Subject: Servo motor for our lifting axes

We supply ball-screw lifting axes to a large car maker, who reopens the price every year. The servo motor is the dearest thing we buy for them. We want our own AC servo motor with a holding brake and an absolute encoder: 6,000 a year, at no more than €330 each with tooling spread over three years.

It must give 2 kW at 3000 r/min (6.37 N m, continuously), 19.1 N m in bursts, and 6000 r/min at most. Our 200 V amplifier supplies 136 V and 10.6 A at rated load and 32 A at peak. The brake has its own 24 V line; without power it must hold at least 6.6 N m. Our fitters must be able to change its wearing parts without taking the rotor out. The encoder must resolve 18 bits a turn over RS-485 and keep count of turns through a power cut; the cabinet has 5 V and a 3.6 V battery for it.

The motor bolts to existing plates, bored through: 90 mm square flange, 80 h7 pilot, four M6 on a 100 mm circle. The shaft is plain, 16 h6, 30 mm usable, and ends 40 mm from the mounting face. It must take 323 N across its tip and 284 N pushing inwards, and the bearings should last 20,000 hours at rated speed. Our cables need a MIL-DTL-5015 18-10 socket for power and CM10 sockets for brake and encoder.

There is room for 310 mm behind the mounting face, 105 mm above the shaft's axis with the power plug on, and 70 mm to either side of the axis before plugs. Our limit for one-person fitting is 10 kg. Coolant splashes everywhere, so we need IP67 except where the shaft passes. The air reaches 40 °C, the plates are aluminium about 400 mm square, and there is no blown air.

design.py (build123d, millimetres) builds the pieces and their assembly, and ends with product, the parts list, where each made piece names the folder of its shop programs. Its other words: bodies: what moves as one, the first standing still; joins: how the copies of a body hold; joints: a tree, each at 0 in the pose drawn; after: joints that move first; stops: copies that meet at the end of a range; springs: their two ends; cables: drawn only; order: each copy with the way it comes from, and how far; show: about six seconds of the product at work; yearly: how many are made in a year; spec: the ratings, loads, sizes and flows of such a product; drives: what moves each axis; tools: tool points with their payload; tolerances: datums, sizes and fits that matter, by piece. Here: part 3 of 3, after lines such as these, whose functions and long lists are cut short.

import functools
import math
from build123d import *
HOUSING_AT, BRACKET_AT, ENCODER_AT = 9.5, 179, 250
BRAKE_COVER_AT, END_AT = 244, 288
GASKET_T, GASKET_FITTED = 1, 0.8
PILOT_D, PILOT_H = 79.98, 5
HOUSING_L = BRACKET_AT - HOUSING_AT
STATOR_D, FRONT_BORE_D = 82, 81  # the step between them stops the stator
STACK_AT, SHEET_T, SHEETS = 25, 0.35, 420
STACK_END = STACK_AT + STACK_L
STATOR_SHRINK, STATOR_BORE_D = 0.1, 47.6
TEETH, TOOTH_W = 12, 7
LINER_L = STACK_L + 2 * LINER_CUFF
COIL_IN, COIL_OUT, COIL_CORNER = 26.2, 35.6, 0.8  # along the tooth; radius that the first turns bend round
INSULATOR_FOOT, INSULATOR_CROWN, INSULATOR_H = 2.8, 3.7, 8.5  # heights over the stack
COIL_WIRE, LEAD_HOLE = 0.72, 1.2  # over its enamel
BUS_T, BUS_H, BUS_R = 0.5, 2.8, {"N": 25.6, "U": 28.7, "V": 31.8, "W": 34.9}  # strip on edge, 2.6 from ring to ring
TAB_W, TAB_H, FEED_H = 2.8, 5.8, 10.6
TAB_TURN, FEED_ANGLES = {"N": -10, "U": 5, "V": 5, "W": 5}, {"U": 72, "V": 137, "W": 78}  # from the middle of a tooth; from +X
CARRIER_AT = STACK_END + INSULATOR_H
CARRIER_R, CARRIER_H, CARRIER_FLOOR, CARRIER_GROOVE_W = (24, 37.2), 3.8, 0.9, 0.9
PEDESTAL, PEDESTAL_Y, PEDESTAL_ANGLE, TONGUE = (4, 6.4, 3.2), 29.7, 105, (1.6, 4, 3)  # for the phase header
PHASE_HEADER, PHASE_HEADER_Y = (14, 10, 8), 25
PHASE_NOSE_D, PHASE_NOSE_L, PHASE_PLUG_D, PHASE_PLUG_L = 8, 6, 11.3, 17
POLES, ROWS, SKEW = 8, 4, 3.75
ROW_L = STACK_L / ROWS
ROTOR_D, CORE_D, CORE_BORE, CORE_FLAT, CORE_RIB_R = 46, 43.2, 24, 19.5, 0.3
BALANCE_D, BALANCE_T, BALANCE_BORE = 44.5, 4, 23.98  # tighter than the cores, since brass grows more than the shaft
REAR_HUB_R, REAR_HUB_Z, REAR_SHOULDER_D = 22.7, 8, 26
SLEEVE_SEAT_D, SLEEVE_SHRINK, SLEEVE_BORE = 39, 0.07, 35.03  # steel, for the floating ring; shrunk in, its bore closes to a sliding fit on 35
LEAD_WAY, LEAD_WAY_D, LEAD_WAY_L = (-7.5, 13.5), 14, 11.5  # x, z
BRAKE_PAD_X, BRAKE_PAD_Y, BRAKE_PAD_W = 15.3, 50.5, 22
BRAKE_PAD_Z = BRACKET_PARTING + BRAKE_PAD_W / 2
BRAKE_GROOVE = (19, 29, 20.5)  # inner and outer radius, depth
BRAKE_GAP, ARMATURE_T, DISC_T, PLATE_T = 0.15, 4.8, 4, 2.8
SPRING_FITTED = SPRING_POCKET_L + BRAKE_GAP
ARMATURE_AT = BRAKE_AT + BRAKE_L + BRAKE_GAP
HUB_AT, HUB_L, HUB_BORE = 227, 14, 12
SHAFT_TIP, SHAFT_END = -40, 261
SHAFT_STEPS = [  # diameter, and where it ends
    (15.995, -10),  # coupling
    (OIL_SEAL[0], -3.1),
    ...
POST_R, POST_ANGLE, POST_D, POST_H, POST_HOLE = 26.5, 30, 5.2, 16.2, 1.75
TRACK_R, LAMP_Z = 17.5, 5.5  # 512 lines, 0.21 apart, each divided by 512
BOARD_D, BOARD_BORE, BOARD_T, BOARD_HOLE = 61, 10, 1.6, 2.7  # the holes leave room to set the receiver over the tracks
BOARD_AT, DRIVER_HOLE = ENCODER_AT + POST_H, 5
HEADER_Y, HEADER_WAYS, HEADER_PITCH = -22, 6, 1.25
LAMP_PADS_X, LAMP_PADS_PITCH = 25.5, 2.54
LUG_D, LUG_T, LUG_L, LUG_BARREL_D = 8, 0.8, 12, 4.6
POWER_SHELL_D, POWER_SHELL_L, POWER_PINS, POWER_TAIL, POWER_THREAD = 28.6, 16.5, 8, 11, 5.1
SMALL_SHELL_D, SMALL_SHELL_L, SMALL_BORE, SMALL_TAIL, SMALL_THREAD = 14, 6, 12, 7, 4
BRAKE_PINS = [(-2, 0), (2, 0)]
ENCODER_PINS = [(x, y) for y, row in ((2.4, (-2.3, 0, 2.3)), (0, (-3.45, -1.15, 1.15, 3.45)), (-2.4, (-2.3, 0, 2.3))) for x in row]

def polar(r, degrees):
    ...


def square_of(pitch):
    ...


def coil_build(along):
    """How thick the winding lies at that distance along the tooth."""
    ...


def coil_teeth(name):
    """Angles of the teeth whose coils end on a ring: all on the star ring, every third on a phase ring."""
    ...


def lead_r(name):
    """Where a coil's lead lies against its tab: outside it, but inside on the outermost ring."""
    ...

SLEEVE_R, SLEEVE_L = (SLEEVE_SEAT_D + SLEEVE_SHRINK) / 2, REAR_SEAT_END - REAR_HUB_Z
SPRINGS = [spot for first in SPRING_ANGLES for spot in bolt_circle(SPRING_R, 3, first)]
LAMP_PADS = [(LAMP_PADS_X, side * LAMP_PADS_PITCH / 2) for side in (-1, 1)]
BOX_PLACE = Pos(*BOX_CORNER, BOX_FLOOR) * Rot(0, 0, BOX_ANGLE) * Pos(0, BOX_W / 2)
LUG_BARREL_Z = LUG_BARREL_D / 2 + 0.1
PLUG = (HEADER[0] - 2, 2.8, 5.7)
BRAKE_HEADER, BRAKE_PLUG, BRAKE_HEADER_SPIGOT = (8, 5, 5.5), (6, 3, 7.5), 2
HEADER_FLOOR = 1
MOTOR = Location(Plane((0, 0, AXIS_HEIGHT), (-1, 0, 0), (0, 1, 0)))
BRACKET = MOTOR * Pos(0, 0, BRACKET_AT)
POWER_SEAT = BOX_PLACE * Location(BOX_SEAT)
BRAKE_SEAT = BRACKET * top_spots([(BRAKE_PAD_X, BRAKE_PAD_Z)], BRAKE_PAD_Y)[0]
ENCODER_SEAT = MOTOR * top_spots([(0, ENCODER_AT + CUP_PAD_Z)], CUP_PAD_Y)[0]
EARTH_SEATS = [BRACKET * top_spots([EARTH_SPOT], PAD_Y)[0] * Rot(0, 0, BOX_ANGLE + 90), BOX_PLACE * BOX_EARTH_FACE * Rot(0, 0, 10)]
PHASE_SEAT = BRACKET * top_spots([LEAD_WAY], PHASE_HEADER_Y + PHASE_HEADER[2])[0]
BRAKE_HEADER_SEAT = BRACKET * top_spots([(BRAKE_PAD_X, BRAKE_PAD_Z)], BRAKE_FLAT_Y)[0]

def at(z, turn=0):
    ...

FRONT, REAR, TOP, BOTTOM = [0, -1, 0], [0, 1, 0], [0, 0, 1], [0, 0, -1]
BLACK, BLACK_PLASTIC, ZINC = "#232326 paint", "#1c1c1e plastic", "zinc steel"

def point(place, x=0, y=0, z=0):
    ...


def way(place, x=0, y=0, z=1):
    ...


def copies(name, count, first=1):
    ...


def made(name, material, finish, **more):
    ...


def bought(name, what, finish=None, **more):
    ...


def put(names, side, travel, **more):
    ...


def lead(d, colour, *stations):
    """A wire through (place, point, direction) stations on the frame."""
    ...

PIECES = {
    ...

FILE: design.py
    **made("Bus carrier", "PPS-GF40", "#e8e2d0 plastic"),
    **made("Star ring", "copper", "copper"),
    **made("Phase ring U", "copper", "copper"),
    **made("Phase ring V", "copper", "copper"),
    **made("Phase ring W", "copper", "copper"),
    **bought("Phase header", "keyed power socket insert, 3 poles, 630 V 16 A, 40 A peak, 150 C", "#efe9d8 plastic", grams=2),
    **bought("Phase plug", "keyed power plug insert, 3 poles, 630 V 16 A, 40 A peak, 150 C", "#efe9d8 plastic", grams=3),
    **made("Shaft", "steel C45", "steel"),
    **made("Rotor core", "sintered steel", "steel"),
    **bought("Magnet", "rotor magnet, sintered NdFeB N42SH, crowned, 14.2 x 3.5 x 36.5, nickel plated", "nickel", grams=12),  # north and south face outward by turns
    **bought("Magnet band", "glass-fibre epoxy banding tape 0.3 mm", "#b9b26a plastic", material="glass fibre", grams=13),  # only the tape is bought: it is wound on and cured
    **made("Balance ring", "brass C360", "brass"),
    **bought("Front bearing inner ring", "BEARING 6204"),
    **bought("Front bearing outer ring", "BEARING 6204"),
    **bought("Shim", "shim ring DIN 988 37 x 47 x 0.2", "steel", material="spring steel", grams=1),
    **made("Bearing sleeve", "steel C45", "steel"),
    **bought("Rear bearing inner ring", "BEARING 6202"),
    **bought("Rear bearing outer ring", "BEARING 6202"),
    **bought("Wave washer", "wave spring washer 28.5 x 34.5 x 0.4, free height 3, bearing preload 75 N", "blackened steel", material="spring steel", grams=1, flexible=True),
    **bought("Bearing circlip", "circlip DIN 471 20 x 1.2", "blackened steel", material="spring steel", grams=1.3, flexible=True),
    **bought("Hub circlip", "circlip DIN 471 12 x 1", "blackened steel", material="spring steel", grams=0.5, flexible=True),
    **bought("Oil seal", "radial shaft seal DIN 3760 A 19 x 35 x 6 FKM", "#3d1f1e rubber", material="rubber FKM", grams=7),
    **bought("Dust seal", "radial shaft seal DIN 3760 A 10 x 19 x 5 FKM", "#3d1f1e rubber", material="rubber FKM", grams=2),
    **bought("Cover O-ring", "ORING 47x1.5", material="rubber FKM"),
    **bought("Front O-ring", "ORING 78x1.5", material="rubber FKM"),
    **bought("Rear O-ring", "ORING 79x1.5", material="rubber FKM"),
    **bought("Encoder O-ring", "ORING 67.5x1.5", material="rubber FKM"),
    **made("Brake body", "mild steel S235", ZINC),
    **bought("Brake coil", "brake winding: self-bonding copper wire 0.315 mm, 1470 turns, 49 ohm, 24 V 11.7 W", "copper", material="copper", grams=155),  # only the wire is bought: it is wound on a mandrel and taped
    **bought("Brake header", "wire-to-wire connector, keyed header with a potting spigot, 2 pins, 3 A, 150 C", "#efe9d8 plastic", grams=0.3),
    **bought("Brake plug", "wire-to-wire connector, keyed plug, 2 pins, 3 A, 150 C", "#efe9d8 plastic", grams=0.2),
    **made("Brake spring", "spring steel", "steel"),
    **made("Brake spacer", "free-cutting steel 11SMnPb30", ZINC),
    **made("Armature", "mild steel S235", ZINC),
    **made("Friction disc", "bakelite", "#5b4632 plastic"),
    **bought("Friction lining", "brake lining ring 59 x 49 x 1, resin bonded and ground, friction 0.35 to 0.45 dry on steel, 250 C", "#7b7362 plastic", material="friction lining", grams=1.6),
    **made("Brake plate", "mild steel S235", ZINC),
    **made("Brake hub", "sintered steel", "steel"),
    **bought("Key", "parallel key DIN 6885 A 4 x 4 x 12", "steel", material="steel C45", grams=1.4),
    **made("Encoder base", "PPS-GF40", BLACK_PLASTIC),
    **bought("Lamp", "infrared point-source LED with collimating lens, TO-46, beam within 2 degrees, 850 nm, 1.6 V 50 mA, 125 C", "clear", grams=0.3),
    **bought("Disc key", "parallel key DIN 6885 A 2 x 2 x 6", "steel", material="steel C45", grams=0.2),
    **bought("Disc shim", "shim ring DIN 988 3 x 6 x 0.5", "steel", material="spring steel", grams=0.1),
    **made("Disc hub", "aluminium 6061-T6", "aluminium"),
    **bought("Code disc", "encoder code disc, chrome on glass, 42 x 12 x 1, 512 lines and absolute tracks", "clear", material="glass", grams=3),
    **bought("Turn magnet", "ring magnet 18 x 12 x 1.5, bonded NdFeB, Br 0.68 T, two poles on its face, 150 C", "#3a3a3c plastic", grams=1.3),  # stronger at the Hall latches than the brake's stray field
    **made("Encoder board", "FR4", "green"),
    **bought("Receiver", "optical encoder receiver, 18 bit, SPI, 4 x 4, 3.3 V, 125 C", BLACK_PLASTIC, grams=0.1),
    **bought("Reticle", "encoder reticle, chrome on glass, 4 x 4 x 0.5, matched to the disc", "clear", material="glass", grams=0.02),
    **bought("Board socket", "JST GH header BM06B-GHS, 6 ways, 1 A, 105 C", "#efe9d8 plastic", grams=0.3),
    **bought("Harness plug", "JST GH plug GHR-06V, 6 ways, keyed, 1 A, 105 C", "#efe9d8 plastic", grams=0.2),
    **bought("Power gasket", "flange gasket for MIL-DTL-5015 shell 18, FKM 1 mm", "black rubber", material="rubber FKM", grams=0.8),
    **bought("Power socket", "circular connector MIL-DTL-5015 18-10P, flange receptacle, 4 pins, pin D bonded to the shell, 500 V 23 A, IP67", BLACK, grams=32),
    **bought("Dust cap", "push-on dust cap for shell 18", BLACK_PLASTIC, material="LDPE", grams=1, flexible=True),
    **bought("Socket gasket", "flange gasket for CM10 receptacle, FKM 1 mm", "black rubber", material="rubber FKM", grams=0.4),
    **bought("Brake socket", "circular connector CM10-R2P, flange receptacle, 2 pins, 200 V 10 A, IP67", "nickel", grams=12),
    **bought("Encoder socket", "circular connector CM10-R10P, flange receptacle, 10 pins, 200 V 3 A, IP67", "nickel", grams=12),
    **bought("Grommet", "silicone bush 11 x 14 x 8.5, as a grommet for the phase plug", "#e9e4da rubber", material="silicone", grams=0.6),
    **bought("Earth terminal", "crimp ring terminal M4 for 2 to 4 mm2", "tin", material="copper", grams=0.9),
    # Metric screws that have no spring washer are set in threadlocker, which no join names
    **bought("Earth screw", "ISO4762 M4x8", ZINC),
    **bought("Spring washer M4", "spring lock washer DIN 7980 M4", ZINC, material="spring steel", grams=0.2),
    **bought("Spring washer M3", "spring lock washer DIN 7980 M3", ZINC, material="spring steel", grams=0.1),
    **bought("Washer M3", "ISO7089 M3", ZINC),
    **bought("Front screw", "ISO4762 M4x16", ZINC),
    **bought("Rear screw", "ISO4762 M4x55", ZINC),
    **bought("Cover screw", "hexalobular socket cap screw ISO 14579 M3x8, T10", ZINC, material="bolt steel 23MnB4", grams=0.8, threads=[{"male": True, "d": 3, "pitch": 0.5, "from": [0, 0, 0], "to": [0, 0, -8]}]),
    **bought("Brake body screw", "ISO4762 M4x35", ZINC),
    **bought("Brake plate screw", "ISO7380 M4x20", ZINC),
    **bought("Brake cover screw", "ISO4762 M4x12", ZINC),
    **bought("Encoder base screw", "ISO7045 M3x6", ZINC),
    **bought("Disc hub screw", "ISO4762 M3x10", ZINC),
    **bought("Board screw", "TAPPING 2.2x6.5", ZINC),
    **bought("Encoder cover screw", "ISO4762 M3x10", ZINC),
    **bought("Box screw", "ISO7045 M3x12", ZINC),
    **bought("Power socket screw", "ISO7045 M3x8", ZINC),
    **bought("Small socket screw", "ISO7045 M2.5x6", ZINC),
}

LAMINATIONS, MAGNETS, CORES = copies("Lamination", SHEETS), copies("Magnet", ROWS * POLES), copies("Rotor core", ROWS)
BUS_RINGS = {"N": "Star ring-1", "U": "Phase ring U-1", "V": "Phase ring V-1", "W": "Phase ring W-1"}
LININGS = copies("Friction lining", 2)

JOINS = [
    *[[a, b, "glue"] for a, b in zip(LAMINATIONS, LAMINATIONS[1:])],  # bonding varnish on the strip, baked in the stack
    *[[sheet, "Housing-1", "press"] for sheet in LAMINATIONS],  # the housing is shrunk on, over a film of retaining compound
    *[[pin, "Housing-1", "press"] for pin in copies("Stator pin", 2)],  # the same compound seals them
    *[[f"Dowel-{k + 1}", seat, "press"] for k, seat in enumerate(("Housing-1", "Rear bracket-1", "Brake cover-1"))],
    *[[f"Tooth insulator-{k + 1}", LAMINATIONS[-(k // TEETH)], "glue"] for k in range(2 * TEETH)],  # impregnating varnish, here and in the next six
    *[[f"Coil-{k % TEETH + 1}", f"Tooth insulator-{k + 1}", "glue"] for k in range(2 * TEETH)],
    *[[f"Slot liner-{k}", f"Coil-{k}", "glue"] for k in range(1, TEETH + 1)],
    *[[f"Slot wedge-{k}", f"Slot liner-{k}", "glue"] for k in range(1, TEETH + 1)],
    *[["Bus carrier-1", insulator, "glue"] for insulator in copies("Tooth insulator", TEETH, TEETH + 1)],
    *[[bus, "Bus carrier-1", "glue"] for bus in BUS_RINGS.values()],
    ["Phase header-1", "Bus carrier-1", "glue"],
    *[[piece, "Shaft-1", "press"] for piece in CORES + copies("Balance ring", 2) + ["Front bearing inner ring-1", "Rear bearing inner ring-1", "Brake hub-1"]],
    *[[magnet, CORES[k // POLES], "glue"] for k, magnet in enumerate(MAGNETS)],
    *[["Magnet band-1", magnet, "glue"] for magnet in MAGNETS],
    ["Oil seal-1", "Bearing cover-1", "press"],
    ["Dust seal-1", "Brake cover-1", "press"],
    ["Brake coil-1", "Brake body-1", "glue"],  # potted in epoxy
    ["Brake header-1", "Brake body-1", "glue"],  # by the same potting
    *[[lining, "Friction disc-1", "glue"] for lining in LININGS],
    ["Bearing sleeve-1", "Rear bracket-1", "press"],
    ["Grommet-1", "Rear bracket-1", "press"],
    ["Code disc-1", "Disc hub-1", "glue"],
    ["Turn magnet-1", "Code disc-1", "glue"],
    ["Lamp-1", "Encoder base-1", "glue"],
    ["Board socket-1", "Encoder board-1", "solder"],
    ["Receiver-1", "Encoder board-1", "solder"],
    ["Reticle-1", "Receiver-1", "glue"],
    ["Encoder board-1", "Encoder base-1", "glue"],  # epoxy on the posts, once the receiver is set over the tracks by its signal
    ["Harness plug-1", "Board socket-1", "press"],  # it latches, and lets go by hand, as do the next two
    ["Phase plug-1", "Phase header-1", "press"],
    ["Brake plug-1", "Brake header-1", "press"],
    ["Dust cap-1", "Power socket-1", "press"],
    ["Nameplate-1", "Housing-1", "glue"],
    *[[label, "Housing-1", "glue"] for label in copies("Warning label", 2)],
]

# Supply rails, all from the amplifier's cabinet, which is left out:
#   U, V, W  136 V, 10.6 A rated and 32 A peak: power socket A, B, C -> 2 mm2 leads -> phase plug and header -> phase rings -> four coils each -> star ring
#   earth    power socket D and shell -> 2 mm2 lead -> ring terminal on the rear bracket -> bonding lead -> ring terminal in the box; each on bare metal, with its own screw
#   24 V     0.5 A, through the amplifier's brake relay and the stop button: brake socket -> two leads -> brake plug and header -> brake coil
#   5 V      0.15 A, with 0 V, battery 3.6 V, the RS-485 pair and the shield: encoder socket -> harness -> board -> two leads -> lamp
# The stop button cuts the amplifier's mains and the 24 V, so the springs set the brake. The fuses, the overload
# cut-out that guards the winding, the brake's surge absorber and the battery are in the cabinet too.
PHASE_WIRE, LANE = 2.2, 2.2  # 2 mm2 in thin-wall ETFE; how far each lies from the middle of the plug
ALONG, UPWARD, ACROSS, BACK_ACROSS = (0, 0, 1), (0, 1, 0), (1, 0, 0), (-1, 0, 0)
PHASE_COLOURS = {"U": "red rubber", "V": "white rubber", "W": "black rubber"}


def cup(x, y):
    return POWER_SEAT, (x, y, GASKET_FITTED - POWER_TAIL), ALONG


def power_lead(name, lane, pin, *bow):
    """From the phase plug to a solder cup, by a bow in the box that lets the box be held aside while it is plugged in."""
    start = (PHASE_SEAT, (*polar(LANE, lane), PHASE_PLUG_L), ALONG)
    return lead(PHASE_WIRE, PHASE_COLOURS[name], start, *[(BOX_PLACE, *station) for station in bow], cup(*pin))


def earth_lead(side, bow, end):
    """One of the two leads that are crimped in the main earth terminal."""
    start = (EARTH_SEATS[0], (LUG_L, side * PHASE_WIRE / 2, LUG_BARREL_Z), ACROSS)
    return lead(PHASE_WIRE, "green rubber", start, *[(BOX_PLACE, *station) for station in bow], end)


def feed_lead(name, y):
    """From the inner face of a ring's tall tab to the header's terminal."""
    angle, frame = FEED_ANGLES[name], at(CARRIER_AT + CARRIER_FLOOR + FEED_H - PHASE_WIRE / 2)
    start = Vector(polar(BUS_R[name] - (BUS_T + PHASE_WIRE) / 2, angle))
    end = Vector(LEAD_WAY[0] + math.copysign(PHASE_HEADER[0] / 2, PEDESTAL_ANGLE - angle), y)
    return lead(PHASE_WIRE, PHASE_COLOURS[name], *[(frame, tuple(p), tuple(end - start)) for p in (start, end)])

def coil_lead(name, angle):
    """From a coil's end turn up through the carrier, and along its tab."""
    x, y = polar(lead_r(name), TAB_TURN[name])
    along, tooth = max(x, COIL_IN + COIL_WIRE / 2), at(0, angle)
    start = (along, y, STACK_END + INSULATOR_CROWN + coil_build(along) - 0.5)
    return lead(COIL_WIRE, "copper", (tooth, start, ALONG), (tooth, (x, y, CARRIER_AT), ALONG), (tooth, (x, y, CARRIER_AT + CARRIER_FLOOR + TAB_H - 0.5), ALONG))


def brake_coil_lead(side):
    x = BRAKE_PAD_X + side * 0.8
    start = (x, math.sqrt((BRAKE_GROOVE[1] - 0.25) ** 2 - x**2), BRAKE_PAD_Z)
    return lead(0.5, "copper", (BRACKET, start, UPWARD), (BRAKE_HEADER_SEAT, (side * 0.8, 0, -BRAKE_HEADER_SPIGOT), ALONG))


def brake_lead(side):
    """From the plug to the socket, by a turn of slack that lets the socket be held aside while it is plugged in."""
    seat = BRAKE_HEADER_SEAT * Pos(0, 0, HEADER_FLOOR + BRAKE_PLUG[2]) * Rot(0, 0, 90 - 90 * side)
    turn = [((1.25, 0, 0), (1, 0, 0.8)), ((3.8, 2.8, 2), (0, 1, 0.3)), ((0.5, 6, 3), BACK_ACROSS), ((-6, 0, 4), (0, -1, 0.1)), ((0.5, -6, 4.8), ACROSS), ((4.4, -2.8, 5.8), (0, 1, 0.3))]
    return lead(0.8, "#d8c23a rubber", *[(seat, *station) for station in turn], (BRAKE_SEAT, (*BRAKE_PINS[side > 0], GASKET_FITTED - SMALL_TAIL), (-side, 0, 0.8)))


def harness_lead(k, colour):
    """From the plug to the socket, by a loop that lets the cover be held aside while it is plugged in."""
    x, top, pin = ((HEADER_WAYS - 1) / 2 - k) * HEADER_PITCH, BOARD_AT + BOARD_T + HEADER_FLOOR + PLUG[2], ENCODER_PINS[(9, 6, 2, 0, 3, 7)[k]]
    loop = [((x, HEADER_Y + 6), UPWARD), ((8, -8 - x), ACROSS), ((23 + x, 0), UPWARD), ((8, 8 + x), BACK_ACROSS), ((x, 16), UPWARD)]
    return lead(0.8, colour, (MOTOR, (x, HEADER_Y, top), ALONG), *[(MOTOR, (*p, top + 6), heading) for p, heading in loop], (ENCODER_SEAT, (*pin, GASKET_FITTED - SMALL_TAIL), ALONG))


def lamp_lead(pad, colour):
    base, y = at(ENCODER_AT), pad[1] * 0.8
    return lead(0.6, colour, (base, (TRACK_R + 0.25, y, LAMP_Z - 2.5), (1, 0, 0)), (base, (LAMP_PADS_X - 3, y, LAMP_Z - 2), (1, 0, 0.3)), (base, (*pad, LAMP_Z + 2), ALONG), (base, (*pad, POST_H), ALONG))


CUPS = square_of(POWER_PINS)
CABLES = [
    power_lead("U", 35, CUPS[0], ((11, 3, 31), ALONG), ((19, 4, 39.5), ACROSS)),
    power_lead("V", 155, CUPS[1], ((11, -1.5, 29.5), ALONG), ((19.5, -3, 39), ACROSS)),
    power_lead("W", 275, CUPS[3], ((14, 3, 23), ALONG), ((21, 3, 30), ACROSS)),
    earth_lead(-1, [((24, -11, 8), (-0.3, 0, 1)), ((14.5, -4, 23), ALONG), ((21.5, -4, 30), ACROSS)], cup(*CUPS[2])),
    earth_lead(1, [((29, -11.5, 9), ALONG), ((31, -3.5, 17), UPWARD)], (EARTH_SEATS[1], (LUG_L, 0, LUG_BARREL_Z), BACK_ACROSS)),
    *[feed_lead(name, y) for name, y in (("U", 27.3), ("V", 27.3), ("W", 31.3))],
    *[coil_lead(name, angle) for name in BUS_R for angle in coil_teeth(name)],
    *[brake_coil_lead(side) for side in (1, -1)],
    *[brake_lead(side) for side in (1, -1)],
    *[harness_lead(k, f"{colour} rubber") for k, colour in enumerate(("red", "black", "orange", "blue", "white", "grey"))],
    *[lamp_lead(pad, f"{colour} rubber") for pad, colour in zip(LAMP_PADS, ("black", "red"))],
]

OUTLET = way(POWER_SEAT)
ORDER = [
    {"group": "stator", "steps": [
        {"put": LAMINATIONS[:1]},
        *[put(sheet, REAR, 1) for sheet in LAMINATIONS[1:]],
        put(copies("Slot liner", TEETH), REAR, LINER_L + 2),
        put(copies("Tooth insulator", TEETH), FRONT, 5),
        put(copies("Tooth insulator", TEETH, TEETH + 1), REAR, 5),
        {"put": copies("Coil", TEETH), "in_place": "wound"},
        put(copies("Slot wedge", TEETH), REAR, LINER_L + 10),
        put("Bus carrier-1", REAR, 5),
        put(list(BUS_RINGS.values()), REAR, 8),
        put("Phase header-1", REAR, 8),
    ]},
    {"put": ["Housing-1"]},
    put(copies("Stator pin", 2), [1, 0, 0], 8),
    put("Dowel-1", REAR, 8),
    put("@stator", REAR, HOUSING_L),
    {"group": "front end", "steps": [
        {"put": ["Front bracket-1"]},
        put("Shim-1", FRONT, 25),
        put(["Front bearing outer ring-1", "Front bearing inner ring-1"], FRONT, 25),
        put("Front O-ring-1", REAR, 8),
    ]},
    {"group": "cover", "steps": [{"put": ["Bearing cover-1"]}, put("Oil seal-1", FRONT, 10)]},
    {"group": "rotor", "steps": [
        {"put": ["Shaft-1"]},
        *[put(piece, REAR, 250) for piece in ("Balance ring-1", *CORES, "Balance ring-2")],  # hot, so before the magnets
        *[put(magnet, way(at(0, k // POLES * SKEW + k * 360 / POLES), 1, 0, 0), 5) for k, magnet in enumerate(MAGNETS)],
        {"put": ["Magnet band-1"], "in_place": "wound"},
        put(["Rear bearing outer ring-1", "Rear bearing inner ring-1"], REAR, 80),
        put("Key-1", [-1, 0, 0], 5),
        put("Disc key-1", [-1, 0, 0], 5),
        put("@front end", FRONT, 60),
        put("Bearing circlip-1", FRONT, 45),
        put("Cover O-ring-1", FRONT, 45),
        put("@cover", FRONT, 45),
        put(copies("Cover screw", 4), FRONT, 15),
    ]},
    put("@rotor", FRONT, 260),
    put(copies("Spring washer M4", 4), FRONT, 10),
    put(copies("Front screw", 4), FRONT, 25),
    {"group": "rear end", "steps": [
        {"put": ["Rear bracket-1"]},
        put("Bearing sleeve-1", FRONT, 30),
        put("Dowel-2", REAR, 8),
        put("Grommet-1", TOP, 12),
        put("Wave washer-1", FRONT, 30),  # a dab of grease keeps it there
        put("Rear O-ring-1", FRONT, 8),
    ]},
    put("@rear end", REAR, 90),
    put(copies("Spring washer M4", 4, 5), REAR, 25),
    put(copies("Rear screw", 4), REAR, 80),
    {"group": "brake magnet", "steps": [{"put": ["Brake body-1"]}, put("Brake coil-1", REAR, 22), put("Brake header-1", TOP, 12)]},
    put("@brake magnet", REAR, 60),
    put(copies("Spring washer M4", 3, 9), REAR, 20),
    put(copies("Brake body screw", 3), REAR, 55),
    put(copies("Brake spring", len(SPRINGS)), REAR, 35),
    put(copies("Brake spacer", 3), REAR, 20),
    put("Armature-1", REAR, 35),
    put("Brake hub-1", REAR, 40),  # warm
    put("Hub circlip-1", REAR, 25),
    {"group": "lined disc", "steps": [{"put": ["Friction disc-1"]}, put(LININGS[0], FRONT, 3), put(LININGS[1], REAR, 3)]},
    put("@lined disc", REAR, 30),  # in sight of the spline, and changed with hub and armature left in place
    put("Brake plate-1", REAR, 25),
    put(copies("Spring washer M4", 3, 12), REAR, 8),
    put(copies("Brake plate screw", 3), REAR, 25),
    {"group": "lid", "steps": [
        {"put": ["Brake cover-1"]}, put("Dust seal-1", FRONT, 12), put("Dowel-3", REAR, 8), put("Rear O-ring-2", FRONT, 8), put("Encoder O-ring-1", REAR, 8)]},
    put("@lid", REAR, 25),
    put(copies("Spring washer M4", 4, 15), REAR, 10),
    put(copies("Brake cover screw", 4), REAR, 20),
    {"group": "base", "steps": [{"put": ["Encoder base-1"]}, put("Lamp-1", FRONT, 15)]},
    put("@base", REAR, 15),
    put(copies("Encoder base screw", 3), REAR, 25),
    {"group": "disc", "steps": [{"put": ["Disc hub-1"]}, put("Code disc-1", REAR, 5), put("Turn magnet-1", REAR, 5)]},
    put("Disc shim-1", REAR, 8),
    put("@disc", REAR, 15),
    put("Spring washer M3-9", REAR, 5),
    put("Disc hub screw-1", REAR, 15),
    {"group": "board", "steps": [{"put": ["Encoder board-1"]}, put("Board socket-1", REAR, 5), put("Receiver-1", FRONT, 5), put("Reticle-1", FRONT, 5)]},
    put("@board", REAR, 8),
    put(copies("Board screw", 3), REAR, 12),
    {"group": "cup", "steps": [{"put": ["Encoder cover-1"]}, put("Socket gasket-2", TOP, 5), put("Encoder socket-1", TOP, 12), put(copies("Small socket screw", 4, 5), TOP, 20)]},
    put("Harness plug-1", REAR, 8),
    put("@cup", REAR, 30),
    put(copies("Spring washer M3", 4, 5), REAR, 40),
    put(copies("Encoder cover screw", 4), REAR, 45),
    put("Socket gasket-1", TOP, 5),
    put("Brake plug-1", TOP, 25),
    put("Brake socket-1", TOP, 12),
    put(copies("Small socket screw", 4), TOP, 20),
    put("Box gasket-1", TOP, 10),
    # The power socket comes with its leads, plug and terminals on, and hangs outside the box until that is screwed down.
    {"group": "box", "steps": [{"put": ["Connector box-1"]}, put("Earth terminal-2", BOTTOM, 28), put("Spring washer M4-20", BOTTOM, 28), put("Earth screw-2", BOTTOM, 35)]},
    put("Earth terminal-1", TOP, 8),
    put("Spring washer M4-19", TOP, 8),
    put("Earth screw-1", TOP, 15),
    put("Phase plug-1", TOP, 25),
    put("@box", TOP, 20),
    put(copies("Washer M3", 4), TOP, 50),
    put(copies("Spring washer M3", 4), TOP, 50),
    put(copies("Box screw", 4), TOP, 60),
    put("Power gasket-1", OUTLET, 5),
    put("Power socket-1", OUTLET, 15),
    put(copies("Power socket screw", 4), OUTLET, 25),
    put("Dust cap-1", OUTLET, 15),
    put("Nameplate-1", [1, 0, 0], 3),
    put("Warning label-1", [1, 0, 0], 3),
    put("Warning label-2", [-1, 0, 0], 3),
]


def fit(d, z, size):
    """The limits of a round face about a piece's own axis."""
    return {"at": [0, 0, z], "d": d, "size": size}


def shaft_fit(step, size):
    d, end = SHAFT_STEPS[step]
    return fit(d, end - 4, size)


TOLERANCES = {
    "Front bracket": {"features": [fit(PILOT_D, -PILOT_H / 2, [-0.01, 0.02])]},  # 80 h7
    "Housing": {"features": [fit(STATOR_D, HOUSING_L / 2, [-0.02, 0])]},
    "Lamination": {"features": [fit(STATOR_D + STATOR_SHRINK, SHEET_T / 2, "js6")]},
    "Shaft": {"features": [shaft_fit(0, "js5"), shaft_fit(2, "js5"), shaft_fit(4, "js6"), shaft_fit(6, "js5"), shaft_fit(8, "js5")]},  # 16 h6, 20 k5, the cores' seat, 15 k5, 12 m5
    "Brake hub": {"features": [fit(HUB_BORE, HUB_L / 2, "H6")]},
    "Rotor core": {"features": [fit(CORE_BORE, ROW_L / 2, "H7")]},
    "Balance ring": {"features": [fit(BALANCE_BORE, BALANCE_T / 2, "H7")]},
    "Rear bracket": {"features": [fit(SLEEVE_SEAT_D, REAR_HUB_Z + SLEEVE_L / 2, "H6")]},
    "Bearing sleeve": {"features": [fit(2 * SLEEVE_R, SLEEVE_L / 2, "h5"), fit(SLEEVE_BORE, SLEEVE_L / 2, "H5")]},
}

product = {
    "name": "AC servo motor, 2 kW, with holding brake and absolute encoder",
    "yearly": 6000,
    "pieces": PIECES,
    "bodies": {
        "frame": ["Housing-1"],
        "rotor": [
            "Shaft-1", *CORES, *MAGNETS, "Magnet band-1", *copies("Balance ring", 2), "Front bearing inner ring-1", "Rear bearing inner ring-1", "Bearing circlip-1",
            "Key-1", "Brake hub-1", "Hub circlip-1", "Disc key-1", "Disc shim-1", "Disc hub-1", "Disc hub screw-1", "Spring washer M3-9", "Code disc-1", "Turn magnet-1",
            "Friction disc-1", *LININGS],  # it turns with the hub, and floats along the spline when the brake is free
        "armature": ["Armature-1"],
    },
    "joins": JOINS,
    "tolerances": TOLERANCES,
    "joints": [
        # Six springs give 445 N, so 8.4 N m at the linings' least friction of 0.35. Hot and at 21.6 V the coil pulls
        # with 840 N over the new gap, and still frees the brake when wear has opened that to 0.33.
        {"name": "brake", "type": "slide", "on": "frame", "moves": "armature", "at": point(at(ARMATURE_AT)), "axis": FRONT, "range": [0, BRAKE_GAP]},
        {"name": "shaft", "type": "hinge", "on": "frame", "moves": "rotor", "at": point(at(0)), "axis": FRONT, "after": {"brake": BRAKE_GAP}},
    ],
    "stops": [
        {"joint": "brake", "at": 0, "between": ["Armature-1", LININGS[0]]},
        {"joint": "brake", "at": BRAKE_GAP, "between": ["Armature-1", "Brake body-1"]},
    ],
    "springs": [
        {"copy": f"Brake spring-{k + 1}", "from": ["frame", point(MOTOR, x, y, ARMATURE_AT - SPRING_FITTED)], "to": ["armature", point(MOTOR, x, y, ARMATURE_AT)]}
        for k, (x, y) in enumerate(SPRINGS)],
    "drives": [
        # 0.63 N m/A at 10.6 A rated and 0.62 at 32 A peak, hot; 6000 r/min at most
        {"joint": "shaft", "by": ["Coil-1", "Magnet-1"], "rated": 6.37, "peak": 19.1, "speed": 36000, "brake": True},
    ],
    "tools": [{"on": "Shaft-1", "at": point(at(SHAFT_TIP)), "payload_kg": 33}],
    "cables": CABLES,
    "order": ORDER,
    "show": [
        {"move": {"brake": BRAKE_GAP}, "seconds": 0.5},
        {"move": {"shaft": 1080}, "seconds": 2.5},
        {"move": {"shaft": 720}, "seconds": 1},
        {"move": {"shaft": 0}, "seconds": 1.5},
        {"move": {"brake": 0}, "seconds": 0.5},
    ],
    "spec": {
        "size": [None, END_AT - SHAFT_TIP, None], "grams": 8400, "volts": 136, "watts": 2000, "ip": 67,  # except where the shaft passes
        "mates": [["Front bracket-1", "PCD 100"]],
        "loads": [
            {"on": "Shaft-1", "newtons": 323, "way": BOTTOM, "at": point(at(SHAFT_TIP))},
            {"on": "Shaft-1", "newtons": 284, "way": REAR, "at": point(at(SHAFT_TIP))},
            {"joint": "shaft", "newton_metres": 19.1},
        ],
    },
}
